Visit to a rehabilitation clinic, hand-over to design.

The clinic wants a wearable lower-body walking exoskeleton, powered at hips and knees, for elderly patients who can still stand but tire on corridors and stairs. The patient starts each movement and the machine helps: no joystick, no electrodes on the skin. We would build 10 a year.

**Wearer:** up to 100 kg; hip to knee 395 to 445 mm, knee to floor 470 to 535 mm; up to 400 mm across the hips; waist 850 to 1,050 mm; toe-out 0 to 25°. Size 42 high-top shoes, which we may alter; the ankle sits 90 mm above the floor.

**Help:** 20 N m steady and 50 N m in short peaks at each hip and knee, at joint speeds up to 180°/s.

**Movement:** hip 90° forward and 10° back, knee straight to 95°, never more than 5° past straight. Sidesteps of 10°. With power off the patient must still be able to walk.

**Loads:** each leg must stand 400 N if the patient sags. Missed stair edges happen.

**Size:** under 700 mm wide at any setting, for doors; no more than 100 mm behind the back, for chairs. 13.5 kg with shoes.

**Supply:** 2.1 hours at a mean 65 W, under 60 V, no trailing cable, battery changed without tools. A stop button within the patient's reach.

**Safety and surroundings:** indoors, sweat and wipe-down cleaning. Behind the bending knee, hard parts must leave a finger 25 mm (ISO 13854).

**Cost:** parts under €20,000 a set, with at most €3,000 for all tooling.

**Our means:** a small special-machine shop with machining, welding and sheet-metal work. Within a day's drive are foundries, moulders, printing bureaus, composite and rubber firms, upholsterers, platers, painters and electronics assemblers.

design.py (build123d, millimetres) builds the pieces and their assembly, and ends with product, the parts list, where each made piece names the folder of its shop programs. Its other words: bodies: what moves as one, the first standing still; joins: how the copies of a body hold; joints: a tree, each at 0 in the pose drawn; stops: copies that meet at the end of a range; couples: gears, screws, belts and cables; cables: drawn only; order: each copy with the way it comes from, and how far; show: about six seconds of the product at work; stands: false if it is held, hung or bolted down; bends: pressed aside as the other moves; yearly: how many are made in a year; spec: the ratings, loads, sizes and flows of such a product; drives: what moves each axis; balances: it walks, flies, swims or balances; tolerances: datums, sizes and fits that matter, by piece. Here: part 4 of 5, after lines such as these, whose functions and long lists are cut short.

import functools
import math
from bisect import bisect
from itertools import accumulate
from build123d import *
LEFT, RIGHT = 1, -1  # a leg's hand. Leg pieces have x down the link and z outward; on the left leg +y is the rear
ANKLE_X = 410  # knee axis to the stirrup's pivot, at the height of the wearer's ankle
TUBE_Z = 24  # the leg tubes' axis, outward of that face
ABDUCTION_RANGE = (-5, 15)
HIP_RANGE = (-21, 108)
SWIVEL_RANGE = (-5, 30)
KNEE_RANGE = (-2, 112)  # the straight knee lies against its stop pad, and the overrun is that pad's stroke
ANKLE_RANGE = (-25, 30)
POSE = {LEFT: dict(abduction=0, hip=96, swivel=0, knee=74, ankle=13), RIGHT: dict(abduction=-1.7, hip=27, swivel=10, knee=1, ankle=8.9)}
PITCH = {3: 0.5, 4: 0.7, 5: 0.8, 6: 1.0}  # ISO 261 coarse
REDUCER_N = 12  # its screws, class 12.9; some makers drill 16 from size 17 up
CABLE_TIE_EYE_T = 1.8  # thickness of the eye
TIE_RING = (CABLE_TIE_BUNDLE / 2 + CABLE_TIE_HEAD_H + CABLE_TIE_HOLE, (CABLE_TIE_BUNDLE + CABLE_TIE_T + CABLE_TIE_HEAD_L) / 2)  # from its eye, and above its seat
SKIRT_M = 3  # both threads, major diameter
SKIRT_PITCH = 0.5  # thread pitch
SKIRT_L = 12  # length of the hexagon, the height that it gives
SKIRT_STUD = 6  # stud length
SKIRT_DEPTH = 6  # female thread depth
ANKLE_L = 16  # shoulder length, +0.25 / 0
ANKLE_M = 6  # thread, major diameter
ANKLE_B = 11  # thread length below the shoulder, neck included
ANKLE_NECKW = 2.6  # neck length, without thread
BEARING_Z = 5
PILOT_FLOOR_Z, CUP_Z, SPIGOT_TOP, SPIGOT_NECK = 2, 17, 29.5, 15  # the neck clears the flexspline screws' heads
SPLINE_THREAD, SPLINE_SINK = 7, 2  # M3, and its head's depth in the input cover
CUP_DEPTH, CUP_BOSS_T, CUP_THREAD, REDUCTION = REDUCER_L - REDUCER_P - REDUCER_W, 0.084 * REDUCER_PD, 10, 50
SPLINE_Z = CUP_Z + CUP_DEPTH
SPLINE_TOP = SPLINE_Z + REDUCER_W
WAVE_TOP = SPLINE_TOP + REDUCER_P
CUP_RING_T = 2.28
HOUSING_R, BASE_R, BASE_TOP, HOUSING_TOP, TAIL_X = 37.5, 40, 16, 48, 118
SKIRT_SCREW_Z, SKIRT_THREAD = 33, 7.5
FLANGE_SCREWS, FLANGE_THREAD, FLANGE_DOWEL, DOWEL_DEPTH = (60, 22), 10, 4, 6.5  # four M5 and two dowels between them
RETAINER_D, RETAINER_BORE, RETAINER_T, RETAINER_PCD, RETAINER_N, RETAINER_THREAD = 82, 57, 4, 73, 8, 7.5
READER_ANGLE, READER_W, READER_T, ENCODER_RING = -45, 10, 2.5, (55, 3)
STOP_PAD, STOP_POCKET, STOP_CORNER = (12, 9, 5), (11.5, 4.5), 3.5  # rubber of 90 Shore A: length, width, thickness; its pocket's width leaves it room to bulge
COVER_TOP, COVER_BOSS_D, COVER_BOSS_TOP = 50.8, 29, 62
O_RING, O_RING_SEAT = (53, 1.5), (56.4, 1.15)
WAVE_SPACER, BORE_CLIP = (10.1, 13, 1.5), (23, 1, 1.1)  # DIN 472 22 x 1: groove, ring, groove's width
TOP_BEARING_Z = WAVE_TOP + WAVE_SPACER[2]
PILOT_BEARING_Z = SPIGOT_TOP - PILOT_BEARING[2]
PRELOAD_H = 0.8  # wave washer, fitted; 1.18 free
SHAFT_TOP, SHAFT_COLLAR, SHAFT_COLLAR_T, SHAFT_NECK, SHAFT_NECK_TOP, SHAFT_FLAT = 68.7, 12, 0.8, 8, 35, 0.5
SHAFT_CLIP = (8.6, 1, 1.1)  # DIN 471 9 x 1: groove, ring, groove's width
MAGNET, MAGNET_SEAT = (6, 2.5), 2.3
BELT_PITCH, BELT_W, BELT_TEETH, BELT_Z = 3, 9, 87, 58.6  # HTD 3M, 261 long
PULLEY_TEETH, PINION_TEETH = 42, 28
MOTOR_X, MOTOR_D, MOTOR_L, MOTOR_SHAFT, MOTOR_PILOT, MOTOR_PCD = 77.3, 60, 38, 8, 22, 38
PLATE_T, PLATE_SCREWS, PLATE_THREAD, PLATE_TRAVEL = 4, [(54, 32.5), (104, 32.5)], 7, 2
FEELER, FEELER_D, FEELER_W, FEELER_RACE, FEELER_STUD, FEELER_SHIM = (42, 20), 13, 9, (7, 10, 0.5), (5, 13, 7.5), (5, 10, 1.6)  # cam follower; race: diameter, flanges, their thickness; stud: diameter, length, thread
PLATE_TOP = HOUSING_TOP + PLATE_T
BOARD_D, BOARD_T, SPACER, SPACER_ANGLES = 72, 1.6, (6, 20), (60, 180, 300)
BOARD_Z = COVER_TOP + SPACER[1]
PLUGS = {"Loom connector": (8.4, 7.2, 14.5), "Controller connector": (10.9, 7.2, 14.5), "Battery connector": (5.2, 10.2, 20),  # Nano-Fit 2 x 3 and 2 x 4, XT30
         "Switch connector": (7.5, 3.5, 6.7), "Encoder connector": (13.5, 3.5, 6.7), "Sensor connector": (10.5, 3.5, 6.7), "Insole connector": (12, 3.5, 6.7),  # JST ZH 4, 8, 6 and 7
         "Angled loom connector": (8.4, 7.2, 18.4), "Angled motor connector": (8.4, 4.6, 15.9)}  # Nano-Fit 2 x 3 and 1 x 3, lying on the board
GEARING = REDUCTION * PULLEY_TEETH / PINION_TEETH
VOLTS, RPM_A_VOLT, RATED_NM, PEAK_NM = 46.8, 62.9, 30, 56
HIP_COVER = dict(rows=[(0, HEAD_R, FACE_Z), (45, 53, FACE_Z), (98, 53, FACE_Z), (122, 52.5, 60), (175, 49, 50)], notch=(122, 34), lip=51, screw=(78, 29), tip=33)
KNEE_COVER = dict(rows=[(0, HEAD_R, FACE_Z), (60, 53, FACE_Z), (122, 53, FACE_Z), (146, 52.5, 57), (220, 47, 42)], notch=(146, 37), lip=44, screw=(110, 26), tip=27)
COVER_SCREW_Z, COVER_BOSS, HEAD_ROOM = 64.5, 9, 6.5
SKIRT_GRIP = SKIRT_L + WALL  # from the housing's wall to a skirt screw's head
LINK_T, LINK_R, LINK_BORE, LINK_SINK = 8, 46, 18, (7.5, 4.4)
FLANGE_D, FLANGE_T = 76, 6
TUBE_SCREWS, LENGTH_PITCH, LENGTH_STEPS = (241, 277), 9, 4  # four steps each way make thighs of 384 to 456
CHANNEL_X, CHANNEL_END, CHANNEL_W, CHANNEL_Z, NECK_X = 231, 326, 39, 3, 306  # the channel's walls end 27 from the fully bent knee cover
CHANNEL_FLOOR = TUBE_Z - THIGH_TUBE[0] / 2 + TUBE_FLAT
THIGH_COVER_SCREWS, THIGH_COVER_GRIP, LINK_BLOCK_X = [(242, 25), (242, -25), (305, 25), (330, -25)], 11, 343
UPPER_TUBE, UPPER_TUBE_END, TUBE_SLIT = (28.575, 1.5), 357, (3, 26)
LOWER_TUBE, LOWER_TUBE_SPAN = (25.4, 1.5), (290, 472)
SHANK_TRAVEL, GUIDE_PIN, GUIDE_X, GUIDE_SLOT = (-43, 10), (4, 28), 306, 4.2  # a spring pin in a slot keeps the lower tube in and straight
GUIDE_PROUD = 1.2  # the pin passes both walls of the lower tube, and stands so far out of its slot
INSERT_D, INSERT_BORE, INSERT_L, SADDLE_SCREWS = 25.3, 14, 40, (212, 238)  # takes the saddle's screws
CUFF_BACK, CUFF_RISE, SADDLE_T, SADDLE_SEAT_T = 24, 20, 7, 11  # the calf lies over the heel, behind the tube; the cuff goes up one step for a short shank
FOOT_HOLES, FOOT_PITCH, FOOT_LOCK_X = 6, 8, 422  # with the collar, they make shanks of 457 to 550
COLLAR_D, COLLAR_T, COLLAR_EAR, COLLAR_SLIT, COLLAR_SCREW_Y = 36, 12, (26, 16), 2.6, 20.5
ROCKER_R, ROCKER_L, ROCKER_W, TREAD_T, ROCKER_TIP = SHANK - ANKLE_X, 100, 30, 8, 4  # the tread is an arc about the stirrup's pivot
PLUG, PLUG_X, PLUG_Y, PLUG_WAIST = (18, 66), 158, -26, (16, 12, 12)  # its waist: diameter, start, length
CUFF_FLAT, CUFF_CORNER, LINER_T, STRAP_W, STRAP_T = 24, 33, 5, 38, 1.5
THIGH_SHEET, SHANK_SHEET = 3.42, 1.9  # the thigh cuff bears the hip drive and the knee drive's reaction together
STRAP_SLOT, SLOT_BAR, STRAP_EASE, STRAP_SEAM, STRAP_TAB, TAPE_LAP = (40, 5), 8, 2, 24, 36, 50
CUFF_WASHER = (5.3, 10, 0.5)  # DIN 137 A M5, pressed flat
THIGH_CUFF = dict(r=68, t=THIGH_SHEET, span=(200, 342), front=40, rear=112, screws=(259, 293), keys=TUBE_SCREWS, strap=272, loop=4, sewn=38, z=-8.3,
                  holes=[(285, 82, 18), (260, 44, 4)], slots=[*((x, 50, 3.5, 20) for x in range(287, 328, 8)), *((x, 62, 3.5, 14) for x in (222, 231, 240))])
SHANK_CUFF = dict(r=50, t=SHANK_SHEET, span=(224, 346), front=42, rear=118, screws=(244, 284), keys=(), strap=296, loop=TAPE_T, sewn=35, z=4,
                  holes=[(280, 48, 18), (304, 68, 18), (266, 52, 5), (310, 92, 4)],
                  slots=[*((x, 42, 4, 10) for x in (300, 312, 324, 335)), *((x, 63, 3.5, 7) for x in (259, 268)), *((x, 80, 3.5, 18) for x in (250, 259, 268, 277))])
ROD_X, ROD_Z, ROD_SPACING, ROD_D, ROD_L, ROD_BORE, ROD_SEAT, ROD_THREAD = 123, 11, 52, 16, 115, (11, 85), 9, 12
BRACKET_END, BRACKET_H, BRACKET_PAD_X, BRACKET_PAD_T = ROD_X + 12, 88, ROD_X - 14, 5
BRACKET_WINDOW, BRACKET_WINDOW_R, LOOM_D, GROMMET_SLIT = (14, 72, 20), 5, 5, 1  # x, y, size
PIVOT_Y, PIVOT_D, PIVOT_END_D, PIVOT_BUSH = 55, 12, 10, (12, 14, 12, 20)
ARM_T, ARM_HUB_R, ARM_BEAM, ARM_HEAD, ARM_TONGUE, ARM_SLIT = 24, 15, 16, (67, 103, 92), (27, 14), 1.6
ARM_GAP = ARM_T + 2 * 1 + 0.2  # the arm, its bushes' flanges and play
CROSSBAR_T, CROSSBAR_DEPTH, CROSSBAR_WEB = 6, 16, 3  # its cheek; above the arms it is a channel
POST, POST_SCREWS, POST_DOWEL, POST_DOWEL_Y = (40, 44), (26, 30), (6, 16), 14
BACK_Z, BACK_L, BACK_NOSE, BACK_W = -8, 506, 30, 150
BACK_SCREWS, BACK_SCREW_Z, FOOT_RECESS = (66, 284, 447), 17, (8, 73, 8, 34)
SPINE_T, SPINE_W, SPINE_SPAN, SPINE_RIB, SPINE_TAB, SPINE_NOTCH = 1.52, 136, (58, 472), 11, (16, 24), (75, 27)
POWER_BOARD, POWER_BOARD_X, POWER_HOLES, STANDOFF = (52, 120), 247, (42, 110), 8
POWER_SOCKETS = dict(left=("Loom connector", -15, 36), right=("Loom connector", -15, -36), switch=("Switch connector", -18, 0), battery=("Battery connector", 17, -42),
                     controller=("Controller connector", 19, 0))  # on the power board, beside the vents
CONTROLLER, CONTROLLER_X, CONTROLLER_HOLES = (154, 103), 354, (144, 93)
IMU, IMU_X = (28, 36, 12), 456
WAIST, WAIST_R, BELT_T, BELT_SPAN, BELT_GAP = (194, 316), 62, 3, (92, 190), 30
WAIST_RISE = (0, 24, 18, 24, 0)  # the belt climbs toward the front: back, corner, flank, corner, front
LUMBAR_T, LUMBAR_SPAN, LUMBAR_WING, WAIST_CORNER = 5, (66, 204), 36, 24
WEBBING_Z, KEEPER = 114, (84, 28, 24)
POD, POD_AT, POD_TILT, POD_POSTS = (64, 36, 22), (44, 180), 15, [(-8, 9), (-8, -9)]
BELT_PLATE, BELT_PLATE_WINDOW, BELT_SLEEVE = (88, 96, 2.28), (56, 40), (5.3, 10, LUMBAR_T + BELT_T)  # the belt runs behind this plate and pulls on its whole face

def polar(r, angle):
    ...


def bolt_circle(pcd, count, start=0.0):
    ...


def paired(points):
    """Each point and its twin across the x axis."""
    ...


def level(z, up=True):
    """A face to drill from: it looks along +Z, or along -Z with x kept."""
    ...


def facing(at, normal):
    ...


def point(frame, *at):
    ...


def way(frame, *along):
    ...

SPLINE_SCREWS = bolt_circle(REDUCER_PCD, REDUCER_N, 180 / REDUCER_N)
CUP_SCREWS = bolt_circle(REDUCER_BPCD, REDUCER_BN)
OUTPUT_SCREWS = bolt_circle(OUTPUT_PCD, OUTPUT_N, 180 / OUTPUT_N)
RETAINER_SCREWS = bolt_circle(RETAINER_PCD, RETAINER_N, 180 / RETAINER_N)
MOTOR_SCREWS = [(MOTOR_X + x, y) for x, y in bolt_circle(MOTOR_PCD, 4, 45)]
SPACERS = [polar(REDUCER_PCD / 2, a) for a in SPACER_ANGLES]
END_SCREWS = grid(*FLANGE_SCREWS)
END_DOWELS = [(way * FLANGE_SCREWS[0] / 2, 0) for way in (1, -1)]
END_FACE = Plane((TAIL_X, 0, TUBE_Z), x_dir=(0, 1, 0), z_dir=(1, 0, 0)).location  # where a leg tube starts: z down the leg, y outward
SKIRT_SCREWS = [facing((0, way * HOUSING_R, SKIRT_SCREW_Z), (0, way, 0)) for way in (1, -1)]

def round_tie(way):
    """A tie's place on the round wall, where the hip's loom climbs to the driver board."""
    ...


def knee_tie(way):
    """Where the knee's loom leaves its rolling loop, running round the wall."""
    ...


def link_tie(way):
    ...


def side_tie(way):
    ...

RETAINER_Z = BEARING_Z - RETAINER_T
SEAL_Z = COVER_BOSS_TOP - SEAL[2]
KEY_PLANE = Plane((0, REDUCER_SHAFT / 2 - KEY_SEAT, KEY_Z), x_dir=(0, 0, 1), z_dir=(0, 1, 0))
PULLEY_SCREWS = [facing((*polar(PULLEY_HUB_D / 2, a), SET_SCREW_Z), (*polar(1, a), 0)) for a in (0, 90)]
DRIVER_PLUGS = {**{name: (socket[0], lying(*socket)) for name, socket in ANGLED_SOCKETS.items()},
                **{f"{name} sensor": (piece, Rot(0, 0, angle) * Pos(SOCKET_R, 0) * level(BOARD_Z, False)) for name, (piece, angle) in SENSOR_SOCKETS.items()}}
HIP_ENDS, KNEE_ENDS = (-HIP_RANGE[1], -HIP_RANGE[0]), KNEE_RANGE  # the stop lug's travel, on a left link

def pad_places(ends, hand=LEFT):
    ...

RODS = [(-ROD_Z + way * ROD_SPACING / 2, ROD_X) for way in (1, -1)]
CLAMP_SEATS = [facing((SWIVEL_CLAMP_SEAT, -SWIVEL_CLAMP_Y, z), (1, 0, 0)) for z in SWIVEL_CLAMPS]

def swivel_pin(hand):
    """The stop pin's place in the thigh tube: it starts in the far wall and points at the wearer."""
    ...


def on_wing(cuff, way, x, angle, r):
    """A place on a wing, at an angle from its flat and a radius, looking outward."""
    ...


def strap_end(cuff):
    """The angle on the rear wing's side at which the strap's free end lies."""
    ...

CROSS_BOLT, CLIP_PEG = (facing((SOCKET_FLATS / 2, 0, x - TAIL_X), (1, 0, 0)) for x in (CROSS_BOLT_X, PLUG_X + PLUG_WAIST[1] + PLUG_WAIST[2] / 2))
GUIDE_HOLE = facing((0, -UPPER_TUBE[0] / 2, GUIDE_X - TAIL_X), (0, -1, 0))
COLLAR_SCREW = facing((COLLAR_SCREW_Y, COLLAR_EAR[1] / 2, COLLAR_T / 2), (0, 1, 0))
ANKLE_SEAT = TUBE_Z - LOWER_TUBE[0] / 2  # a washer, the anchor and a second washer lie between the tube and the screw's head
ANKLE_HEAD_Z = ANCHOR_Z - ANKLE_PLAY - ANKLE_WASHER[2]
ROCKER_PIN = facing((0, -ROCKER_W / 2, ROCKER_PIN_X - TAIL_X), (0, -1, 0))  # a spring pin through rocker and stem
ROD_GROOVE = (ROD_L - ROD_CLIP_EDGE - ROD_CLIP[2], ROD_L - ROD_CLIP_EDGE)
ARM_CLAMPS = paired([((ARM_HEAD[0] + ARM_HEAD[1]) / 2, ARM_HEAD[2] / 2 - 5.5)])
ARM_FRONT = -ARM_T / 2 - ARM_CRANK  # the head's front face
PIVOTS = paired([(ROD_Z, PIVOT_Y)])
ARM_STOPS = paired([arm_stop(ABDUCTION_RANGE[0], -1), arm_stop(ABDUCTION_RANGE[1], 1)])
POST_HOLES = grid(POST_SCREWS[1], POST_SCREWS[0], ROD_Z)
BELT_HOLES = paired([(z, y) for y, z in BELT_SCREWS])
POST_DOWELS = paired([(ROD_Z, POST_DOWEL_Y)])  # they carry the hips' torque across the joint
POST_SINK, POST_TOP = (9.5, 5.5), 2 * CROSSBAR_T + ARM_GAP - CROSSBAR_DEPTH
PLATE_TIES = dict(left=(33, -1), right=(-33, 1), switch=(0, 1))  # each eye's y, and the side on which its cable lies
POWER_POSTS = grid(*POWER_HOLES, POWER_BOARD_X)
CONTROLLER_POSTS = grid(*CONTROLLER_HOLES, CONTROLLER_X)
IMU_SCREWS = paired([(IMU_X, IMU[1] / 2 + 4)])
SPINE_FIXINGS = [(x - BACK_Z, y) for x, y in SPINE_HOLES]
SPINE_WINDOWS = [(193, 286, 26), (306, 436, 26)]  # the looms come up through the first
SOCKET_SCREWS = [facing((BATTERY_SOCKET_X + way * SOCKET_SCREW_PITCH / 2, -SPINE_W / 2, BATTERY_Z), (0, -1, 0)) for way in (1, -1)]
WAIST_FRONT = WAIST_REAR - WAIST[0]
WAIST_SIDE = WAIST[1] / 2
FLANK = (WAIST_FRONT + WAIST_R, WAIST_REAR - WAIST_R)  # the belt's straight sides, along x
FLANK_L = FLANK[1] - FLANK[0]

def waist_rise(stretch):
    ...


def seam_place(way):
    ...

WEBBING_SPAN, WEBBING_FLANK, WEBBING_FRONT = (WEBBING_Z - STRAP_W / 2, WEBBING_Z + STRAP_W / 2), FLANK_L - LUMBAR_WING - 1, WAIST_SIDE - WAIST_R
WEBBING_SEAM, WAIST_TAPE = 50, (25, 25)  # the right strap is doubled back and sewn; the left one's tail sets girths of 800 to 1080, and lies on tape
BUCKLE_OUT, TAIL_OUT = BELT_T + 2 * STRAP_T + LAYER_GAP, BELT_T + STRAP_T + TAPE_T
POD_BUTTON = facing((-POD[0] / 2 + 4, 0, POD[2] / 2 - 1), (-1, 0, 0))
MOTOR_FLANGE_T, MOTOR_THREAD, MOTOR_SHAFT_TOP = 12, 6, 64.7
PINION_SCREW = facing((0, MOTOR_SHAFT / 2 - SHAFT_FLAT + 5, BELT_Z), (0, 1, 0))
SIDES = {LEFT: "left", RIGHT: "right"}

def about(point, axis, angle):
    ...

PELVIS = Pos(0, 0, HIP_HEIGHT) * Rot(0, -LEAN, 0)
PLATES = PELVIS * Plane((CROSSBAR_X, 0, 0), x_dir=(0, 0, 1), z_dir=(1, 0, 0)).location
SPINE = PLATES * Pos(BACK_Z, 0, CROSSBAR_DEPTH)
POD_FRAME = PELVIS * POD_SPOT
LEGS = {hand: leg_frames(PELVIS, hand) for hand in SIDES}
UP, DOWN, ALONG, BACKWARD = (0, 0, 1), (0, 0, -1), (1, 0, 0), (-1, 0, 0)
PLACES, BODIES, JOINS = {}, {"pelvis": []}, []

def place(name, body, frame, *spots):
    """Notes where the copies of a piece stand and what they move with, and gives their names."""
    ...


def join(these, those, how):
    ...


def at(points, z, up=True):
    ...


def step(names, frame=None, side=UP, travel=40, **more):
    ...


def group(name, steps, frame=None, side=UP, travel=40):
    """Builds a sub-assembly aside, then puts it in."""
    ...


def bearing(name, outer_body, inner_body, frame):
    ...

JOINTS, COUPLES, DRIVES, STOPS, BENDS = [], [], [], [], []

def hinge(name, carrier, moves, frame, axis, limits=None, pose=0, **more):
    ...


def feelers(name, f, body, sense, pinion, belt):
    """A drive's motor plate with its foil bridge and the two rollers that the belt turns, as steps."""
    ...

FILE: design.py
def drive(name, f, body, g, upper, sense):
    """One drive: its housing moves with body in the frame f, its output with upper in the frame g. Gives its steps and its housing."""
    shaft, rotor, motor, end = f"{name} input", f"{name} rotor", f * Pos(MOTOR_X, 0, 0), f * END_FACE
    housing, hub, retainer = place("Drive housing", body, f), place("Output hub", upper, g), place("Bearing retainer", body, f)
    rollers = bearing("Output bearing", body, upper, f * level(BEARING_Z))
    reader = place("Output encoder reader", body, f * Rot(0, 0, READER_ANGLE) * Pos((RETAINER_D + RETAINER_BORE) / 4, 0, RETAINER_Z))
    cup, wave = place("Flexspline", upper, g * level(SPLINE_Z)), place("Wave generator", shaft, f * level(SPLINE_Z))
    pilot, top = bearing("Pilot bearing", upper, shaft, f * level(PILOT_BEARING_Z)), bearing("Input bearing", body, shaft, f * level(TOP_BEARING_Z))
    spindle, cover, seal = place("Input shaft", shaft, f), place("Input cover", body, f), place("Input seal", body, f * level(SEAL_Z))
    stator, bell = place("Motor stator", body, motor), place("Motor rotor", rotor, motor)
    pinion, pulley, belt = place("Motor pulley", rotor, motor), place("Reducer pulley", shaft, f), place("Timing belt", body, f)
    clip, magnet = place("Input circlip", body, f * level(TOP_BEARING_Z - BORE_CLIP[1])), place("Encoder magnet", shaft, f * level(SHAFT_TOP - MAGNET_SEAT))
    dowels = place("Flange dowel", body, end, *at(END_DOWELS, -DOWEL_DEPTH))
    set_screws = place("Pulley set screw, thread lock", shaft, f, PULLEY_SCREWS[0], PULLEY_SCREWS[1] * Pos(0, 0, -SHAFT_FLAT))
    board = place("Driver board", body, f * level(BOARD_Z))
    sockets = [place(piece, body, f * spot)[0] for piece, spot in DRIVER_PLUGS.values()]
    join(sockets, board, "solder")
    join(reader, retainer, "glue")
    join(magnet, spindle, "glue")
    join(dowels, housing, "press")
    join(seal, cover, "press")
    join(clip, cover, "snap")
    join(top[1:], spindle, "press")
    join(pilot[1:], spindle, "glue")  # retaining compound
    join(rollers[1:], hub, "glue")  # retaining compound
    hinge(shaft, body, shaft, f, (0, 0, sense))
    hinge(rotor, body, rotor, motor, (0, 0, sense))
    plate_steps = feelers(name, f, body, sense, pinion, belt)
    COUPLES.append({"follows": shaft, "drive": name, "ratio": REDUCTION, "between": wave + cup, "unit": True})
    COUPLES.append({"follows": rotor, "drive": shaft, "ratio": PULLEY_TEETH / PINION_TEETH, "between": pinion + pulley, "belt": belt[0]})
    DRIVES.append({"joint": name, "by": stator + bell, "rated": RATED_NM, "peak": PEAK_NM, "speed": round(6 * VOLTS * RPM_A_VOLT / GEARING), "brake": False})
    steps = [step(housing),
             *group(f"{name} output", [step(hub), step(rollers, f, DOWN)], f, DOWN),
             step(retainer, f, DOWN), step(reader + place("Retainer screw, thread lock", body, f, *at(RETAINER_SCREWS, RETAINER_Z, False)), f, DOWN),
             step(cup, f), step(place("Flexspline ring", upper, g * level(CUP_Z + CUP_BOSS_T)), f), step(place("Flexspline screw, thread lock", upper, g, *at(CUP_SCREWS, CUP_Z + CUP_BOSS_T + CUP_RING_T)), f, UP, 50),
             step(place("Preload washer", upper, f * level(PILOT_BEARING_Z - PRELOAD_H)), f), step(pilot, f), step(place("Reducer O-ring", body, f * level(SPLINE_Z - O_RING_SEAT[1] / 2)), f),
             step(place("Circular spline", body, f * level(SPLINE_Z) * Rot(0, 0, 180 / REDUCER_N)), f),
             *group(f"{name} input", [step(cover), step(top, f, DOWN, 20), step(clip, f, DOWN, 20), step(spindle, f, UP, 50), step(seal, f, UP, 15), step(place("Wave spacer", shaft, f * level(WAVE_TOP)), f, DOWN),
                                      step(place("Shaft key", shaft, f * KEY_PLANE.location), path=[way(f, 0, 3, 0), way(f, 0, 0, -30)]), step(wave, f, DOWN), step(place("Shaft circlip", shaft, f * level(SPLINE_Z - SHAFT_CLIP[1])), f, DOWN, 20),
                                      step(place("Reducer O-ring", body, f * level(SPLINE_TOP + O_RING_SEAT[1] / 2)), f, DOWN, 30)], f),
             step(place("Spline screw", body, f, *at(SPLINE_SCREWS, COVER_TOP - SPLINE_SINK)), f),
             *group(f"{name} motor", [*plate_steps, step(stator + bell, f, DOWN), step(place("Motor screw, thread lock", body, f, *at(MOTOR_SCREWS, PLATE_TOP)), f), step(pinion, f),
                                      step(place("Pinion set screw, thread lock", rotor, motor * PINION_SCREW), f, (0, 1, 0), 15)], f, UP, 65),
             step(pulley, f), step(set_screws[:1], f, ALONG, 10), step(set_screws[1:], f, (0, 1, 0), 10),
             step(belt, in_place="wound"),  # slipped over both pulleys with the motor plate slid in
             step(place("Plate screw", body, f, *at(paired(PLATE_SCREWS), PLATE_TOP)), f), step(magnet + place("Board spacer", body, f, *at(SPACERS, COVER_TOP)), f),
             *group(f"{name} driver", [step(board), step(sockets, f, DOWN, 20)], f), step(place("Driver screw", body, f, *at(SPACERS, BOARD_Z + BOARD_T)), f), step(dowels, f, ALONG, 20)]
    return steps, housing


def output(name, link, f, body, hand, ends, housing, limits):
    """Fits a link with its stop pads and encoder ring to a drive's hub."""
    buffers = place("Stop pad", body, f * level(-STOP_POCKET[1]), *pad_places(ends, hand))
    ring = place("Output encoder ring", body, f * level(RETAINER_Z))
    join(buffers + ring, link, "glue")
    STOPS.extend({"joint": name, "at": v, "between": housing + link} for v in limits)
    BENDS.extend([pad, *housing] for pad in buffers)
    return step(buffers + ring, f), step(place("Output screw, thread lock", body, f, *(spot * Pos(0, 0, -LINK_SINK[1]) for spot in at(OUTPUT_SCREWS, -LINK_T, False))), f, DOWN)


def tie(body, f):
    """A loom's tie with its screw, as steps."""
    return [step(place("Loom tie", body, f * Plane((TIE_RING[0], 0, TIE_RING[1]), x_dir=UP, z_dir=ALONG).location), f, UP, 15), step(place("Tie screw", body, f * level(CABLE_TIE_EYE_T)), f, UP, 15)]


def blue_cover(name, sizes, f, body):
    face = place("Face screw", body, f, *at(paired([sizes["screw"]]), COVER_SCREW_Z))
    skirt = place("Skirt screw", body, f, *(spot * Pos(0, 0, SKIRT_GRIP) for spot in SKIRT_SCREWS))
    posts = place("Skirt post", body, f, *SKIRT_SCREWS)
    return [step(posts[:1], f, (0, 1, 0), 15), step(posts[1:], f, (0, -1, 0), 15), step(place(name, body, f), f, UP, 80), step(face, f), step(skirt[:1], f, (0, 1, 0), 25), step(skirt[1:], f, (0, -1, 0), 25)]


def cuff_set(limb, cuff, hand, f, body):
    """A cuff with its liner and strap."""
    side, turn = SIDES[hand].title(), Location() if hand == LEFT else about((cuff["strap"], 0, 0), UP, 180)
    shell, liner, strap, tape = place(f"{side} {limb} cuff", body, f), place(f"{side} {limb} liner", body, f), place(f"{limb.title()} strap", body, f * turn), place(f"{limb.title()} closure", body, f * turn)
    tab_frame = f * turn * on_wing(cuff, 1, cuff["strap"], strap_end(cuff) + 4, cuff["r"] + cuff["loop"] + STRAP_T) * Pos(0, 8 - STRAP_TAB / 2)
    tab, seats = place("Strap tab", body, tab_frame), at([(x, 0) for x in cuff["screws"]], cuff["z"] - cuff["t"], False)
    join(liner, shell, "glue")
    join(strap, shell, "tie")  # looped round the bar of each slot, and sewn to itself at the rear one
    join(tape + tab, strap, "sew")  # each half of the tape is sewn to its own layer, and they part to open the strap
    closing = [step(strap, in_place="threaded"), step(tape, f, ALONG, 45), step(tab, tab_frame, UP, 15)]
    lined = [step(shell), step(liner, f, ALONG, 160)]
    if cuff is THIGH_CUFF:
        corner = place(f"{side} cuff corner", body, f)
        join(corner, liner, "glue")
        lined.append(step(corner, f * on_wing(cuff, hand, 0, cuff["rear"] / 2, 0), UP, 20))
    return shell, [*group(f"{side} {limb} cuff", lined, f, DOWN),
                   step(place("Cuff spring washer", body, f, *seats), f, DOWN), step(place(f"{limb.title()} cuff screw", body, f, *(s * Pos(0, 0, CUFF_WASHER[2]) for s in seats)), f, DOWN)], closing


def shank(hand, body):
    """Socket, tubes, saddle and rocker of one leg, as steps."""
    side, f = SIDES[hand], LEGS[hand]["knee"]
    end = f * END_FACE
    front, collar_frame = Rot(0, 0, 90 + 90 * hand), end * Pos(0, 0, UPPER_TUBE_END - TAIL_X - COLLAR_T)
    socket, upper, lower = place("Shank socket", body, end), place("Upper shank tube", body, end), place("Lower shank tube", body, end)
    collar, stem, rocker, tread = place("Shank collar", body, collar_frame * front), place("Foot stem", body, end), place("Rocker foot", body, f), place("Rocker tread", body, f)
    guide, pin = (place("Shank spring pin", body, end * spot * level(0, False)) for spot in (GUIDE_HOLE * Pos(0, 0, GUIDE_PROUD), ROCKER_PIN * Pos(0, 0, (GUIDE_PIN[1] - ROCKER_W) / 2)))
    insert = place("Tube insert", body, end * Pos(0, 0, sum(SADDLE_SCREWS) / 2 - TAIL_X))
    join(upper, socket + insert, "glue")
    join(upper, collar + lower, "clamp")
    join(guide, lower, "press")
    join(pin, rocker, "press")
    join(stem + tread, rocker, "glue")
    rocker_steps = [step(rocker), step(stem, f, BACKWARD), step(pin, f, DOWN, 35), step(tread, f, ALONG)]
    return upper, [step(socket), step(upper, f, ALONG), step(place("Cross bolt", body, end * CROSS_BOLT), f, (0, 1, 0), 55),
                   step(place("Cross nut", body, end * Rot(0, 0, 180) * CROSS_BOLT), f, (0, -1, 0), 15),
                   step(insert, f, ALONG, 170), step(collar, f, ALONG, 20), step(lower, f, ALONG, 80), step(guide, f, DOWN, 35),
                   step(place("Collar screw", body, collar_frame * front * COLLAR_SCREW), collar_frame * front, (0, 1, 0), 25),
                   step(place(f"{side.title()} cuff saddle", body, f), f, DOWN), step(place("Saddle screw, thread lock", body, f, *at([(x, 0) for x in SADDLE_SCREWS], SHANK_CUFF["z"], False)), f, DOWN),
                   *group(f"{side} rocker", rocker_steps, f, ALONG, 100), step(place("Foot lock screw, thread lock", body, f * Pos(FOOT_LOCK_X, 0, TUBE_Z + LOWER_TUBE[0] / 2)), f, UP, 15)]


def footwear(hand, body, foot):
    """A shoe with its stirrup, and the screw that hangs it on the shank, as steps."""
    side, k, g, f = SIDES[hand], LEGS[hand]["knee"], LEGS[hand]["foot"], LEGS[hand]["shoe"]
    shoe_, sole, insole = place(f"{side.title()} shoe", foot, f), place("Outsole", foot, f), place("Sensor insole", foot, f)
    strap, anchor, pivot = place("Stirrup", foot, g), place("Stirrup anchor", foot, g), k * Pos(ANKLE_X, 0)
    washers, screw = place("Ankle washer", body, pivot, level(ANKLE_SEAT, False), level(ANKLE_HEAD_Z)), place("Ankle screw, thread lock", body, pivot * level(ANKLE_HEAD_Z + ANKLE_L, False))
    join(sole + insole, shoe_, "glue")
    join(strap, shoe_ + sole, "glue")
    join(strap, anchor, "tie")  # looped round the bar, and sewn to itself
    hinge(f"{side} ankle", body, foot, g, (0, 0, -hand), ANKLE_RANGE, POSE[hand]["ankle"], holds_by="load")  # it has no stop: the wearer's ankle ends its range
    made = [step(shoe_), step(insole, in_place="threaded")]  # the insole is bent and pushed in through the collar
    return [step(washers[:1], k, DOWN, 10), step(anchor, k, DOWN, 10), step(washers[1:], k, DOWN, 10), step(screw, k, DOWN, 30),
            *group(f"{side} shoe", made, k, DOWN, 15), step(strap, in_place="threaded"), step(sole, f, DOWN)]


def leg(hand):
    """One leg from its width rods to its shoe. Gives the steps that build it, and the names of its rods."""
    side, pose, f = SIDES[hand], POSE[hand], LEGS[hand]
    arm, hip, thigh, knee, foot = (f"{side} {body}" for body in ("pelvis arm", "hip drive", "thigh", "shank", "foot"))
    hinge(f"{side} hip", arm, hip, f["hip"], (0, 0, -hand), HIP_RANGE, pose["hip"])
    hip_steps, hip_housing = drive(f"{side} hip", f["hip"], hip, f["bracket"], arm, -hand)
    hinge(f"{side} knee", thigh, knee, f["knee"], (0, 0, hand), KNEE_RANGE, pose["knee"])
    knee_steps, knee_housing = drive(f"{side} knee", f["knee"], knee, f["link"], thigh, hand)

    barrel_frame, tube_frame, t = f["hip"] * END_FACE, f["thigh"] * END_FACE, f["thigh"]
    barrel, tube = place("Swivel housing", hip, barrel_frame), place(f"{side.title()} thigh tube", thigh, tube_frame)
    stop = place("Swivel stop pin", thigh, tube_frame * swivel_pin(hand))
    join(stop, tube, "press")
    hinge(f"{side} thigh swivel", hip, thigh, barrel_frame, (0, 0, -hand), SWIVEL_RANGE, pose["swivel"], holds_by=barrel + tube)
    STOPS.extend({"joint": f"{side} thigh swivel", "at": v - pose["swivel"], "between": stop + barrel} for v in SWIVEL_RANGE)
    swivel = [step(barrel), step(tube, t, ALONG, 80), step(stop, tube_frame * swivel_pin(hand), UP, 45), step(place("Swivel clamp screw", hip, barrel_frame, *CLAMP_SEATS), barrel_frame, ALONG, 30)]

    link, bracket = place(f"{side.title()} thigh link", thigh, f["link"]), place(f"{side.title()} side bracket", arm, f["bracket"])
    link_pads, link_screws = output(f"{side} knee", link, f["link"], thigh, hand, KNEE_ENDS, knee_housing, [v - pose["knee"] for v in KNEE_RANGE])
    bracket_pads, bracket_screws = output(f"{side} hip", bracket, f["bracket"], arm, hand, HIP_ENDS, hip_housing, [v - pose["hip"] for v in HIP_RANGE])
    rod_spots = [(x, hand * y) for x, y in RODS]
    rods = place("Width rod", arm, f["bracket"], *at(rod_spots, ROD_SEAT - LINK_T, False))
    pad = place("Knee pad", thigh, f["link"] * level(-LINK_T, False))
    grommet = place("Loom grommet", arm, f["bracket"] * Pos(BRACKET_WINDOW[0], hand * BRACKET_WINDOW[1], -LINK_T))
    join(pad, link, "glue")
    join(grommet, bracket, "glue")
    shank_tube, shank_steps = shank(hand, knee)
    flange = lambda frame, body: step(place("Flange screw", body, frame * END_FACE, *at(END_SCREWS, FLANGE_T)), frame, ALONG, 20)
    lower_leg = [*group(f"{side} knee drive", knee_steps + tie(knee, f["knee"] * knee_tie(hand))), *group(f"{side} shank", shank_steps, f["knee"], ALONG, 20), flange(f["knee"], knee),
                 *group(f"{side} thigh link", [step(link), link_pads], t, DOWN, 30), link_screws, step(pad, t, DOWN)]
    built = [*group(f"{side} hip drive", hip_steps), *group(f"{side} swivel", swivel, t, ALONG, 20), flange(f["hip"], hip),
             *group(f"{side} side bracket", [step(bracket), bracket_pads, step(grommet, f["bracket"], UP, 15), step(rods, f["bracket"], DOWN), step(place("Rod screw, thread lock", arm, f["bracket"], *at(rod_spots, BRACKET_PAD_T)), f["bracket"])], f["bracket"], DOWN, 15),
             bracket_screws, *group(f"{side} lower leg", lower_leg, t, DOWN, 50), step(place("Tube screw", thigh, t, *at([(x, 0) for x in TUBE_SCREWS], CHANNEL_Z, False)), t, DOWN)]

    k, calf = f["knee"], f["knee"] * Pos(0, hand * CUFF_BACK)
    _, thigh_cuff, thigh_strap = cuff_set("thigh", THIGH_CUFF, hand, t, thigh)
    shell, shank_cuff, shank_strap = cuff_set("shank", SHANK_CUFF, hand, calf, knee)
    lead_clip = place("Lead clip", knee, calf * on_wing(SHANK_CUFF, hand, SHANK_CUFF["span"][0] + 14, 84, SHANK_CUFF["r"] + SHANK_SHEET))
    plug_frame = k * END_FACE * Rot(0, 0, 90 - 90 * hand)
    clip, plug = place("Plug clip", knee, plug_frame * level(PLUG_X - TAIL_X + PLUG_WAIST[1])), place("Insole plug", knee, plug_frame * Pos(PLUG_Y, 0, PLUG_X - TAIL_X))
    join(lead_clip, shell, "glue")
    join(shank_tube + plug, clip, "snap")
    cover, flap = place(f"{side.title()} thigh cover", thigh, t), place(f"{side.title()} knee flap", thigh, t)
    join(flap, cover, "glue")
    built += [*tie(hip, f["hip"] * round_tie(hand)), *tie(hip, f["hip"] * side_tie(-hand)), *tie(thigh, f["link"] * link_tie(hand)), step(place("Cuff spacer", thigh, t), t, DOWN), *thigh_cuff, *shank_cuff,
              step(lead_clip, k * on_wing(SHANK_CUFF, hand, 0, 84, 0)), step(clip, k, (0, -hand, 0), 40), step(plug, k, (0, -hand, 0), 25),
              *blue_cover("Knee cover", KNEE_COVER, k, knee), step(cover, path=[way(t, -24, 0, 0), way(t, 0, 0, 60)]), step(flap, t, UP, 50),
              step(place("Thigh cover screw", thigh, t, *at([(x, hand * y) for x, y in THIGH_COVER_SCREWS], CHANNEL_FLOOR + THIGH_COVER_GRIP)), t, UP, 50),
              *blue_cover("Hip cover", HIP_COVER, f["hip"], hip), *footwear(hand, knee, foot), *thigh_strap, *shank_strap]
    return built, rods


def plate_tie(name):
    """A tie's place on the rear plate, in the back unit's directions."""
    y, side = PLATE_TIES[name]
    return Plane((ROD_Z - BACK_Z, y, POST_TOP), x_dir=(0, side, 0), z_dir=UP).location


def pelvis():
    """Crossbar, abduction arms and both legs, as steps."""
    rear = CROSSBAR_DEPTH + POST_TOP
    bar, plate, pad = place("Crossbar", "pelvis", PLATES), place("Rear plate", "pelvis", PLATES * level(rear, False)), place("Seat pad", "pelvis", PLATES)
    pins = place("Abduction pin", "pelvis", PLATES, *at(PIVOTS, CROSSBAR_T + ARM_GAP - 0.1, False))
    stops, dowels = place("Abduction stop pin", "pelvis", PLATES, *at(ARM_STOPS, 1)), place("Post dowel", "pelvis", PLATES, *at(POST_DOWELS, CROSSBAR_DEPTH - POST_DOWEL[1] / 2))
    join(pins + stops + dowels, bar, "press")
    join(pad, bar, "glue")
    frame, legs = [step(bar), step(pins + stops + dowels, PLATES)], []
    for k, (hand, side) in enumerate(SIDES.items()):
        out = POSE[hand]["abduction"]
        body, f = f"{side} pelvis arm", PLATES * Pos(ROD_Z, hand * PIVOT_Y, CROSSBAR_T + ARM_GAP / 2) * Rot(0, 0, hand * (90 - out))
        arm, bushes = place("Abduction arm", body, f), place("Abduction bush", body, f, level(ARM_T / 2), level(-ARM_T / 2, False))
        hinge(f"{side} hip abduction", "pelvis", body, f, (0, 0, -hand), ABDUCTION_RANGE, out, holds_by="load")
        STOPS.extend({"joint": f"{side} hip abduction", "at": v - out, "between": [arm[0], stop]} for v, stop in zip(ABDUCTION_RANGE, stops[k::2]))
        built, rods = leg(hand)
        clips = place("Rod circlip", body, LEGS[hand]["bracket"], *(Pos(x, hand * y) * level(ROD_SEAT - LINK_T - ROD_GROOVE[0], False) * Rot(0, 0, turn) for (x, y), turn in zip(RODS, (90, -90))))
        join(bushes, arm, "press")
        join(rods, arm, "clamp")
        for rod, clip in zip(rods, clips):
            join([clip], [rod], "snap")
        frame += group(f"{side} abduction arm", [step(arm), step(bushes[:1], f), step(bushes[1:], f, DOWN)], f)
        legs += [*group(f"{side} leg", built, f, ALONG, 100), step(clips, f, BACKWARD, 8), step(place("Width clamp screw", body, f, *at(ARM_CLAMPS, ARM_FRONT + ARM_T)), f)]
    frame += [step(plate, PLATES), step(place("Rear plate screw, thread lock", "pelvis", PLATES, *at(POST_HOLES, rear - POST_SINK[1])), PLATES), step(pad, PLATES, DOWN)]
    return frame + [s for name in PLATE_TIES for s in tie("pelvis", SPINE * plate_tie(name))], legs


def back_unit():
    """Spine, electronics, battery and covers, as the steps before and after the legs go on."""
    s, put = SPINE, lambda name, *spots: place(name, "pelvis", SPINE, *spots)
    frame, sides = put("Spine frame"), [(x, hand) for hand in SIDES for x in BACK_SCREWS]
    nuts = put("Cover clinch nut", *(facing((x, hand * (SPINE_W / 2 - SPINE_T), BACK_SCREW_Z), (0, -hand, 0)) for x, hand in sides))
    posts = put("Board standoff", *at(POWER_POSTS + CONTROLLER_POSTS + IMU_SCREWS, 0))
    pad, lower, battery, deck = put("Back pad", level(-CROSSBAR_DEPTH)), put("Lower back cover"), put("Battery"), STANDOFF
    screws = put("Back cover screw", *(facing((x, hand * (SPINE_W / 2 + 2.5), BACK_SCREW_Z), (0, hand, 0)) for x, hand in sides))
    board, sockets = put("Power board", Pos(POWER_BOARD_X, 0, deck)), [copy for name, x, y in POWER_SOCKETS.values() for copy in put(name, Pos(POWER_BOARD_X + x, y, deck + BOARD_T) * Rot(0, 0, 90))]
    join(sockets, board, "solder")  # only the socket of each pair
    join(nuts + posts, frame, "press")
    join(pad, ["Crossbar-1"], "glue")
    join(battery, lower, "snap")
    spine = [step(frame), step(nuts[:3], s, (0, -1, 0), 10), step(nuts[3:], s, (0, 1, 0), 10), step(posts, s, DOWN, 15),
             step(put("Battery socket"), s), step(put("Battery socket screw", *SOCKET_SCREWS), s, (0, -1, 0), 15)]
    before = [*group("spine", spine, s), step(put("Spine screw, thread lock", *at(SPINE_FIXINGS, SPINE_T)), s),
              *group("power board", [step(board), step(sockets, s, UP, 20)], s), step(put("Controller", Pos(CONTROLLER_X, 0, deck)) + put("Inertial unit", Pos(IMU_X, 0, deck)), s),
              step(put("Board screw", *at(POWER_POSTS + CONTROLLER_POSTS, deck + BOARD_T), *at(IMU_SCREWS, deck + 3)), s)]
    after = [step(lower, s, UP, 70), step(put("Upper back cover"), s, UP, 70), step(screws[:3], s, (0, 1, 0), 20), step(screws[3:], s, (0, -1, 0), 20), step(battery, s, (0, 1, 0), 145), step(pad, s, DOWN)]
    return before, after

def harness():
    """The waist belt with the hand switch, as steps."""
    put = lambda name, *spots: place(name, "pelvis", PELVIS, *spots)
    belt, pad, straps = put("Waist belt"), put("Lumbar pad"), put("Left waist strap") + put("Right waist strap")
    front = lambda out, y: Plane((WAIST_FRONT - out, y, WEBBING_Z + waist_rise(4)), x_dir=UP, z_dir=BACKWARD).location
    socket, plug = put("Waist buckle", front(BUCKLE_OUT, 0)), put("Waist buckle plug", front(BUCKLE_OUT, 0))
    flank = Plane((FLANK[0] + WEBBING_FLANK / 2, -WAIST_SIDE - BELT_T - STRAP_T, WEBBING_Z + waist_rise(3) - WAIST_RISE[2] * WEBBING_FLANK / FLANK_L / 2), x_dir=UP, z_dir=(0, -1, 0)).location
    tapes = put("Waist closure", front(BELT_T + STRAP_T, WAIST_TAPE[1] - WEBBING_FRONT), flank)
    tail = put("Strap tail", Plane((-11, -WAIST_SIDE - TAIL_OUT - STRAP_T, 176), x_dir=(math.sin(math.radians(KEEPER[2])), 0, math.cos(math.radians(KEEPER[2]))), z_dir=(0, -1, 0)).location)
    case, button = place("Switch case", "pelvis", POD_FRAME), place("Stop button", "pelvis", POD_FRAME * POD_BUTTON)
    seams = put("Seam tape", seam_place(1), seam_place(-1))
    join(seams, pad, "sew")
    join(pad + straps, belt, "sew")
    join(straps[:1], plug, "tie")  # through the ladder, which locks it where it is pulled to
    join(straps[1:], socket, "tie")  # looped round the bar, and sewn to itself
    join(tail + tapes, straps[:1], "sew")  # the pull tab, sewn on after threading, keeps the tail in the ladder
    cord = put("Coiled cord")
    join(button + cord, case, "snap")
    sewn = [step(belt), step(pad, PELVIS, ALONG, 120), step(seams, PELVIS, ALONG, 60), step(socket + plug, PELVIS, BACKWARD), step(straps, in_place="threaded"),
            step(tapes, PELVIS, UP, 90), step(tail, PELVIS, (0, -1, 0)),
            *group("hand switch", [step(case), step(button, POD_FRAME, BACKWARD)], POD_FRAME),
            step(place("Switch washer", "pelvis", POD_FRAME, *at(POD_POSTS, -LUMBAR_T, False)), POD_FRAME, DOWN),
            step(place("Switch screw", "pelvis", POD_FRAME, *at(POD_POSTS, -LUMBAR_T - 0.8, False)), POD_FRAME, DOWN)]
    inside = PLATES * level(-BELT_SLEEVE[2], False)
    plate, foam = place("Belt plate", "pelvis", inside), place("Belt facing", "pelvis", inside)
    join(foam, plate, "glue")
    return [*group("waist belt", sewn, PELVIS, BACKWARD), step(place("Belt sleeve", "pelvis", inside, *at(BELT_HOLES, 0, False)), inside), *group("belt plate", [step(plate), step(foam, inside)], inside),
            step(place("Belt screw, thread lock", "pelvis", inside, *at(BELT_HOLES, BELT_PLATE[2])), inside),
            step(cord, POD_FRAME, ALONG, 10)]


FRAME_STEPS, LEG_STEPS = pelvis()
SPINE_STEPS, COVER_STEPS = back_unit()
ORDER = FRAME_STEPS + SPINE_STEPS + LEG_STEPS + COVER_STEPS + harness()


def copies(name, piece):
    return [spot * piece for spot in PLACES[name]]


# ---------------------------------------------------------------- Pieces

STRAIN_WAVE = "strain wave reducer, cup component set 20, 50 to 1, 25 N m, boss for 8 x M5"
CROSSED_ROLLER = "crossed roller bearing 40 x 65 x 10, split outer ring, sealed, 10.6 kN"
CAM_FOLLOWER = "cam follower CF 5, roller 13 x 9, stud M5, caged needles, sealed"
RATED_BUCKLE = "belt buckle for 38 mm webbing, side release, with ladder, aluminium, black, 1.5 kN"
MOTOR = "flat brushless motor 60 x 38, 48 V 200 W, 0.58 N m at 3020 rpm, 4.6 A, with 4096-line encoder"


def thread(d, start, along, length, male=False, pitch=None):
    return {"male": male, "d": d, "pitch": pitch or PITCH[d], "from": list(start), "to": [a + length * b for a, b in zip(start, along)]}


MADE = {
    "Drive housing": ("aluminium 7075-T6", "aluminium"),
    "Bearing retainer": ("aluminium 7075-T6", "aluminium"),
    "Output hub": ("aluminium 7075-T6", "aluminium"),
    "Flexspline ring": ("stainless steel 304", "stainless steel"),
    "Input cover": ("aluminium 7075-T6", "aluminium"),
    "Input shaft": ("stainless steel 303", "stainless steel"),
    "Wave spacer": ("stainless steel 303", "stainless steel"),
    "Reducer pulley": ("aluminium 6061-T6", "aluminium"),
    "Motor plate": ("aluminium 6061-T6", "aluminium"),
    "Stop pad": ("rubber NBR", "black rubber"),
    "Driver board": ("FR4", "green plastic"),
    "Hip cover": ("PA12", "#1f2c9e paint"),
    "Knee cover": ("PA12", "#1f2c9e paint"),
    "Knee pad": ("foam", "#8d93a0 plastic"),
    "Loom grommet": ("rubber NR", "black rubber"),
    "Left side bracket": ("aluminium 7075-T6", "#ecebe6 paint"),
    "Right side bracket": ("aluminium 7075-T6", "#ecebe6 paint"),
    "Left thigh link": ("aluminium 7075-T6", "aluminium"),
    "Right thigh link": ("aluminium 7075-T6", "aluminium"),
    "Left thigh tube": ("aluminium 6061-T6", "aluminium"),
    "Right thigh tube": ("aluminium 6061-T6", "aluminium"),
    "Left thigh cover": ("PA12", "#ecebe6 paint"),
    "Right thigh cover": ("PA12", "#ecebe6 paint"),
    "Left knee flap": ("rubber EPDM", "#ecebe6 rubber"),
    "Right knee flap": ("rubber EPDM", "#ecebe6 rubber"),
    "Left thigh cuff": ("aluminium 7075-T6", "#cfcdc8 paint"),
    "Right thigh cuff": ("aluminium 7075-T6", "#cfcdc8 paint"),
    "Left cuff corner": ("foam", "#cfcdc8 plastic"),
    "Right cuff corner": ("foam", "#cfcdc8 plastic"),
    "Left shank cuff": ("aluminium 7075-T6", "#cfcdc8 paint"),
    "Right shank cuff": ("aluminium 7075-T6", "#cfcdc8 paint"),
    "Left thigh liner": ("foam", "#4b5050 plastic"),
    "Right thigh liner": ("foam", "#4b5050 plastic"),
    "Left shank liner": ("foam", "#4b5050 plastic"),
    "Right shank liner": ("foam", "#4b5050 plastic"),
    "Swivel housing": ("aluminium 6061-T6", "aluminium"),
    "Tube insert": ("aluminium 6061-T6", "aluminium"),
    "Cuff spacer": ("PA12", "light grey plastic"),
    "Thigh strap": ("fabric", "#8f909c plastic"),
    "Shank strap": ("fabric", "#8f909c plastic"),
    "Shank socket": ("aluminium 6061-T6", "aluminium"),
    "Upper shank tube": ("aluminium 6061-T6", "aluminium"),
    "Lower shank tube": ("aluminium 6061-T6", "aluminium"),
    "Shank collar": ("aluminium 6061-T6", "aluminium"),
    "Left cuff saddle": ("aluminium 6061-T6", "aluminium"),
    "Right cuff saddle": ("aluminium 6061-T6", "aluminium"),
    "Plug clip": ("PA12", "black plastic"),
    "Foot stem": ("aluminium 6061-T6", "aluminium"),
    "Rocker foot": ("aluminium 6061-T6", "aluminium"),
    "Rocker tread": ("rubber NR", "#3c3a3d rubber"),
    "Outsole": ("rubber NR", "black rubber"),
    "Stirrup": ("fabric", "#f4f4f6 plastic"),
    "Stirrup anchor": ("stainless steel 304", "stainless steel"),
    "Width rod": ("aluminium 7075-T6", "aluminium"),
    "Abduction arm": ("aluminium 7075-T6", "aluminium"),
    "Abduction pin": ("alloy steel 42CrMo4", "blackened steel"),
    "Crossbar": ("aluminium 7075-T6", "aluminium"),
    "Rear plate": ("aluminium 7075-T6", "aluminium"),
    "Seat pad": ("foam", "#242428 plastic"),
    "Spine frame": ("aluminium 5052-H32", "aluminium"),
    "Lower back cover": ("PA12", "#1f2c9e paint"),
    "Upper back cover": ("PA12", "#1f2c9e paint"),
    "Power board": ("FR4", "green plastic"),
    "Back pad": ("foam", "#242428 plastic"),
    "Waist belt": ("fabric", "#1f1e22 plastic"),
    "Lumbar pad": ("fabric", "#3e3a41 plastic"),
    "Seam tape": ("fabric", "#2a282d plastic"),
    "Belt plate": ("aluminium 7075-T6", "aluminium"),
    "Belt facing": ("foam", "#242428 plastic"),
    "Left waist strap": ("fabric", "#8f909c plastic"),
    "Right waist strap": ("fabric", "#8f909c plastic"),
    "Strap tail": ("fabric", "#a9adb8 plastic"),
    "Switch case": ("PA12", "white paint"),
    "Strap tab": ("fabric", "#3a3a40 plastic"),
}
SCREWS = {
    "Retainer screw, thread lock": "ISO10642 M3x10",
    "Flexspline screw, thread lock": "ISO4762 M5x14",
    "Spline screw": "ISO4762 M3x16",
    "Motor screw, thread lock": "ISO10642 M4x8",
    "Pinion set screw, thread lock": "ISO4026 M4x5",
    "Pulley set screw, thread lock": "ISO4026 M3x5",
    "Plate screw": "ISO7380 M4x10",
    "Driver screw": "ISO4762 M3x25",
    "Output screw, thread lock": "ISO4762 M4x14",
    "Face screw": "ISO4762 M3x16",
    "Skirt screw": "ISO7380 M3x6",
    "Flange screw": "ISO4762 M5x14",
    "Swivel clamp screw": "ISO4762 M5x16",
    "Tie screw": "ISO7380 M4x6",
    "Tube screw": "ISO7380 M5x12",
    "Thigh cuff screw": "ISO7380 M5x20",
    "Shank cuff screw": "ISO7380 M5x10",
    "Thigh cover screw": "ISO4762 M3x16",
    "Cross bolt": "ISO4762 M5x40",
    "Collar screw": "ISO4762 M4x16",
    "Foot lock screw, thread lock": "ISO7380 M4x10",
    "Saddle screw, thread lock": "ISO10642 M5x16",
    "Rod screw, thread lock": "ISO7380 M6x14",
    "Width clamp screw": "ISO4762 M5x20",
    "Rear plate screw, thread lock": "ISO4762 M5x30",
    "Spine screw, thread lock": "ISO7380 M4x6",
    "Board screw": "ISO7380 M3x8",
    "Back cover screw": "ISO7380 M4x8",
    "Battery socket screw": "ISO7380 M3x6",
    "Belt screw, thread lock": "ISO7380 M5x20",
}
BOUGHT = {
    "Output bearing outer ring": {"bought": CROSSED_ROLLER, "material": "bearing steel", "finish": "ground steel", "grams": 92.7},
    "Output bearing inner ring": {"bought": CROSSED_ROLLER, "material": "bearing steel", "finish": "ground steel", "grams": 67.3},
    "Circular spline": {"bought": STRAIN_WAVE, "material": "cast iron", "finish": "grey steel", "grams": 130},
    "Flexspline": {"bought": STRAIN_WAVE, "material": "alloy steel", "finish": "bright steel", "grams": 56},
    "Wave generator": {"bought": STRAIN_WAVE, "material": "bearing steel", "finish": "bright steel", "grams": 84},
    "Pilot bearing outer ring": {"bought": "BEARING 686"},
    "Pilot bearing inner ring": {"bought": "BEARING 686"},
    "Input bearing outer ring": {"bought": "BEARING 6900"},
    "Input bearing inner ring": {"bought": "BEARING 6900"},
    "Motor stator": {"bought": MOTOR, "material": "aluminium", "finish": "aluminium", "grams": 230, "threads": [thread(4, (x, y, HOUSING_TOP), DOWN, MOTOR_THREAD) for x, y in bolt_circle(MOTOR_PCD, 4, 45)]},
    "Motor rotor": {"bought": MOTOR, "material": "steel", "finish": "blackened steel", "grams": 130},
    "Motor pulley": {"bought": "timing pulley HTD 3M, 28 teeth, 9 mm belt, bore 8, flanged, without hub", "material": "aluminium 6061", "finish": "aluminium", "grams": 15, "threads": [thread(4, (0, MOTOR_SHAFT / 2, BELT_Z), (0, 1, 0), 6)]},
    "Timing belt": {"bought": "timing belt HTD 3M, 3 mm pitch, 9 wide, endless, 261 long, 87 teeth, polyester cord", "material": "rubber CR", "finish": "black rubber", "grams": 5.5},
    "Feeler stud": {"bought": CAM_FOLLOWER, "material": "bearing steel", "finish": "ground steel", "grams": 5,
                    "threads": [thread(FEELER_STUD[0], (0, 0, -FEELER_STUD[1]), UP, FEELER_STUD[2], male=True)]},
    "Feeler roller": {"bought": CAM_FOLLOWER, "material": "bearing steel", "finish": "ground steel", "grams": 5.5},
    "Feeler shim": {"bought": "shim ring DIN 988 5 x 10 x 1.6", "material": "steel", "finish": "bright steel", "grams": 0.74},
    "Feeler nut, thread lock": {"bought": "ISO4032 M5"},
    "Belt gauge": {"bought": "foil strain gauge, full bridge for a bending leaf, 1000 ohm, 3.3 V, matched to aluminium", "material": "epoxy", "finish": "orange plastic", "grams": 0.02},
    "Shaft key": {"bought": "parallel key DIN6885 A 3 x 3 x 10, steel C45", "material": "steel C45", "finish": "bright steel", "grams": 0.66},
    "Shaft circlip": {"bought": "shaft circlip DIN 471 9 x 1, groove 8.6 x 1.1", "material": "spring steel", "finish": "blackened spring steel", "grams": 0.3, "flexible": True},
    "Input circlip": {"bought": "bore circlip DIN 472 22 x 1, groove 23 x 1.1", "material": "spring steel", "finish": "blackened spring steel", "grams": 1.0, "flexible": True},
    "Preload washer": {"bought": "wave spring washer for bearing 624, 12.6 x 10 x 0.2, 15 N", "material": "spring steel", "finish": "bright steel", "grams": 0.07, "flexible": True},
    "Reducer O-ring": {"bought": "ORING 53x1.5", "material": "rubber NBR"},
    "Input seal": {"bought": "shaft lip seal G 10 x 17 x 3, NBR", "material": "rubber NBR", "finish": "black rubber", "grams": 0.9},
    "Encoder magnet": {"bought": "encoder magnet 6 x 2.5, N35H, magnetised across", "material": "neodymium", "finish": "nickel", "grams": 0.5},
    "Output encoder ring": {"bought": "absolute encoder magnet ring 55 x 47 x 3, 17 bit", "material": "bonded ferrite", "finish": "black plastic", "grams": 7},
    "Output encoder reader": {"bought": "absolute encoder read head, 17 bit, SPI, 3.3 V 25 mA", "material": "epoxy", "finish": "black plastic", "grams": 2},
    **{name: {"bought": f"latching connector pair, {poles}, 2.5 mm, 250 V 8 A a pole", "material": "PA6 V0", "finish": "black plastic", "grams": grams} for name, poles, grams in
       (("Loom connector", "2 x 3 poles", 1.5), ("Controller connector", "2 x 4 poles", 1.9), ("Angled loom connector", "2 x 3 poles, right angle", 1.6), ("Angled motor connector", "3 poles, right angle", 0.9))},
    **{name: {"bought": f"keyed connector pair, {poles} poles, 1.5 mm, through-hole, 50 V 1 A", "material": "PA6 V0", "finish": "white plastic", "grams": 0.4} for name, poles in
       (("Switch connector", 4), ("Encoder connector", 8), ("Sensor connector", 6), ("Insole connector", 7))},
    "Battery connector": {"bought": "power connector pair XT30, 2 poles, solder cups for 1.5 mm2, 15 A, 30 A peak", "material": "PA6 V0", "finish": "yellow plastic", "grams": 2},
    "Board spacer": {"bought": "aluminium round spacer M3 x 20, plain, outside 6", "material": "aluminium", "finish": "plain aluminium", "grams": 1.09},
    "Skirt post": {"bought": "male-female hexagon standoff M3 x 12 + 6, 5.5 across flats, brass", "material": "brass", "finish": "brass", "grams": 2.67,
                   "threads": [thread(SKIRT_M, (0, 0, -1.5 * SKIRT_PITCH), DOWN, SKIRT_STUD - 1.5 * SKIRT_PITCH, male=True), thread(SKIRT_M, (0, 0, SKIRT_L), DOWN, SKIRT_DEPTH)]},
    "Flange dowel": {"bought": "ISO2338 4x12"},
    "Swivel stop pin": {"bought": "hardened dowel pin 6 m6 x 40, steel, ISO 8734", "material": "hardened steel, 60 HRC", "finish": "ground steel", "grams": 8.88},
    "Abduction stop pin": {"bought": "hardened dowel pin 6 m6 x 36, steel, DIN 6325", "material": "hardened steel, 60 HRC", "finish": "ground steel", "grams": 7.99},
    "Abduction bush": {"bought": "flanged composite bush 12 x 14 x 12, flange 20", "material": "mild steel strip with sintered bronze and PTFE lining", "finish": "tin-plated steel", "grams": 4.88},
    "Post dowel": {"bought": "hardened dowel pin 6 m6 x 16, steel, ISO 8734", "material": "hardened steel, 60 HRC", "finish": "ground steel", "grams": 3.55},
    "Rod circlip": {"bought": "shaft circlip DIN 471 16 x 1, groove 15.2 x 1.1", "material": "spring steel", "finish": "blackened spring steel", "grams": 0.7, "flexible": True},
    "Shank spring pin": {"bought": "slotted spring pin ISO 8752 4 x 28, heavy duty, 11.24 kN", "material": "spring steel", "finish": "blackened spring steel", "grams": 1.7},
    "Ankle screw, thread lock": {"bought": "shoulder screw 8 x 16, M6, ISO 7379, 12.9", "material": "alloy steel 12.9", "finish": "blackened steel", "grams": 13.5,
                                 "threads": [thread(ANKLE_M, (0, 0, -ANKLE_NECKW), DOWN, ANKLE_B - ANKLE_NECKW, male=True)]},
    "Ankle washer": {"bought": "nylon washer DIN 34815 M8, 8.4 x 16 x 1.6", "material": "pa66", "finish": "white plastic", "grams": 0.27},
    "Cross nut": {"bought": "ISO7040 M5"},
    "Left shoe": {"bought": "high-top shoe, left, size 42", "material": "leather", "finish": "#f4f4f6 paint", "grams": 330},
    "Right shoe": {"bought": "high-top shoe, right, size 42", "material": "leather", "finish": "#f4f4f6 paint", "grams": 330},
    "Sensor insole": {"bought": "pressure sensor insole, four cells, 3.3 V", "material": "foam", "finish": "dark grey foam", "grams": 30},
    "Insole plug": {"bought": "in-line connector pair M12, 6 poles, with boot", "material": "pa6", "finish": "black plastic", "grams": 16},
    "Thigh closure": {"bought": "hook and loop tape 38 x 140, sew-on, both halves", "material": "fabric", "finish": "#8f909c plastic", "grams": 4},
    "Shank closure": {"bought": "hook and loop tape 38 x 100, sew-on, both halves", "material": "fabric", "finish": "#8f909c plastic", "grams": 3},
    "Loom tie": {"bought": "black nylon mounting tie with an M4 eye, 3.6 wide, 180 N, closed on a 5 mm loom", "material": "pa66", "finish": "black plastic", "grams": 0.81},
    "Lead clip": {"bought": "adhesive cable clip 18 mm", "material": "pa6", "finish": "black plastic", "grams": 2},
    "Waist buckle": {"bought": RATED_BUCKLE, "material": "aluminium", "finish": "black paint", "grams": 13},
    "Waist buckle plug": {"bought": RATED_BUCKLE, "material": "aluminium", "finish": "black paint", "grams": 12},
    "Waist closure": {"bought": "hook and loop tape 25 x 25, sew-on, both halves", "material": "fabric", "finish": "#8f909c plastic", "grams": 0.5},
    "Cuff spring washer": {"bought": "curved spring washer DIN 137 A M5", "material": "spring steel", "finish": "bright steel", "grams": 0.2},
    "Belt sleeve": {"bought": "aluminium round spacer M5 x 8, plain, outside 10", "material": "aluminium", "finish": "plain aluminium", "grams": 1.2},
    "Switch washer": {"bought": "large washer ISO 7093 M3", "material": "stainless steel 304", "finish": "stainless steel", "grams": 0.35},
    "Switch screw": {"bought": "TAPPING 2.9x9.5"},
    "Stop button": {"bought": "latching emergency stop button 12 mm, snap-in, 2 NC, 60 V 0.5 A", "material": "pa6", "finish": "#b9272b plastic", "grams": 6},
    "Coiled cord": {"bought": "coiled cord 4 x 0.14 mm2, polyurethane, 3.8 across, with a moulded snap-in strain relief bush", "material": "TPU", "finish": "black rubber", "grams": 22},
    "Cover clinch nut": {"bought": "CLINCH M4"},
    "Board standoff": {"bought": "STANDOFF M3x8"},
    "Battery": {"bought": "lithium-ion battery pack 13S1P, 46.8 V 3.2 Ah, 150 Wh, 20 A, charged to 53.3 V, in a keyed hard ABS case with sprung latch, blade contacts, on/off button, protection board and thermistor", "material": "ABS V0", "finish": "#e6e8ee plastic", "grams": 760},
    "Battery socket": {"bought": "battery blade socket, 5 poles, 60 V 25 A, with two M3 inserts", "material": "PBT-GF30 V0", "finish": "black plastic", "grams": 8,
                       "threads": [thread(3, point(seat, 0, 0, -SPINE_T), (0, 1, 0), 6) for seat in SOCKET_SCREWS]},
    "Controller": {"bought": "real-time controller module with FPGA and two CAN ports, 12 V 8 W", "material": "FR4", "finish": "green plastic", "grams": 160},
    "Inertial unit": {"bought": "inertial measurement unit, 9 axes, 5 V 0.3 W", "material": "aluminium", "finish": "orange paint", "grams": 17},
}

# ---------------------------------------------------------------- Cables. Ways are corners in a left leg's own frames


def tied(spot, before, after):
    """Corners straight through a tie's ring."""
    return [point(spot, TIE_RING[0], y, TIE_RING[1]) for y in (before, 0, after)]


def plugged(name, out):
    """Corners straight into the back of a plug under the driver board."""
    piece, spot = DRIVER_PLUGS[name]
    return [point(spot, 0, 0, PLUGS[piece][2] + by) for by in (out, 0)]


def from_above(name, top):
    """Corners down into a plug on the power board."""
    piece, x, y = POWER_SOCKETS[name]
    return [(POWER_BOARD_X + x, y, z) for z in (top, STANDOFF + BOARD_T + PLUGS[piece][2])]


def up_the_spine(name):
    """Through a tie on the rear plate, under the battery in the crossbar's channel, and up to the power board."""
    y, high, low, rise = point(plate_tie(name), TIE_RING[0], 0, 0)[1], POST_TOP + TIE_RING[1], (CROSSBAR_WEB - CROSSBAR_DEPTH) / 2, SPINE_WINDOWS[0][0] + 12
    return [(-24, y, high), (62, y, high), (62, y, low), (rise - 16, y, low), (rise, y, low), (rise, y, 43), *from_above(name, 43)]


LOOP_R, LOOP_START, LOOP_TURN = HOUSING_R + TIE_RING[1], 225, 230  # where the knee's loom meets the drive's head, and where it turns back on a straight knee


def rolling_loop(knee):
    """From the thigh link's tie round the front of the knee drive, and half a turn of R19 up its wall. The turn rolls on by half the knee's angle, so the loom keeps its length and its radius."""
    low, bend = TIE_RING[1], (SKIRT_SCREW_Z + TIE_RING[0] - TIE_RING[1]) / 2
    out = LOOP_R * math.radians(LOOP_TURN + knee / 2 - LOOP_START)
    corners = []
    for s in ((out + math.pi * bend) * k / 8 for k in range(10)):
        turn = min(max(s - out, 0) / bend, math.pi)
        along = min(s, out) + bend * math.sin(turn) - max(s - out - math.pi * bend, 0)
        corners.append((*polar(LOOP_R, LOOP_START + math.degrees(along / LOOP_R)), low + bend * (1 - math.cos(turn))))
    return [*tied(link_tie(LEFT), -9, 18)[::2], *corners]
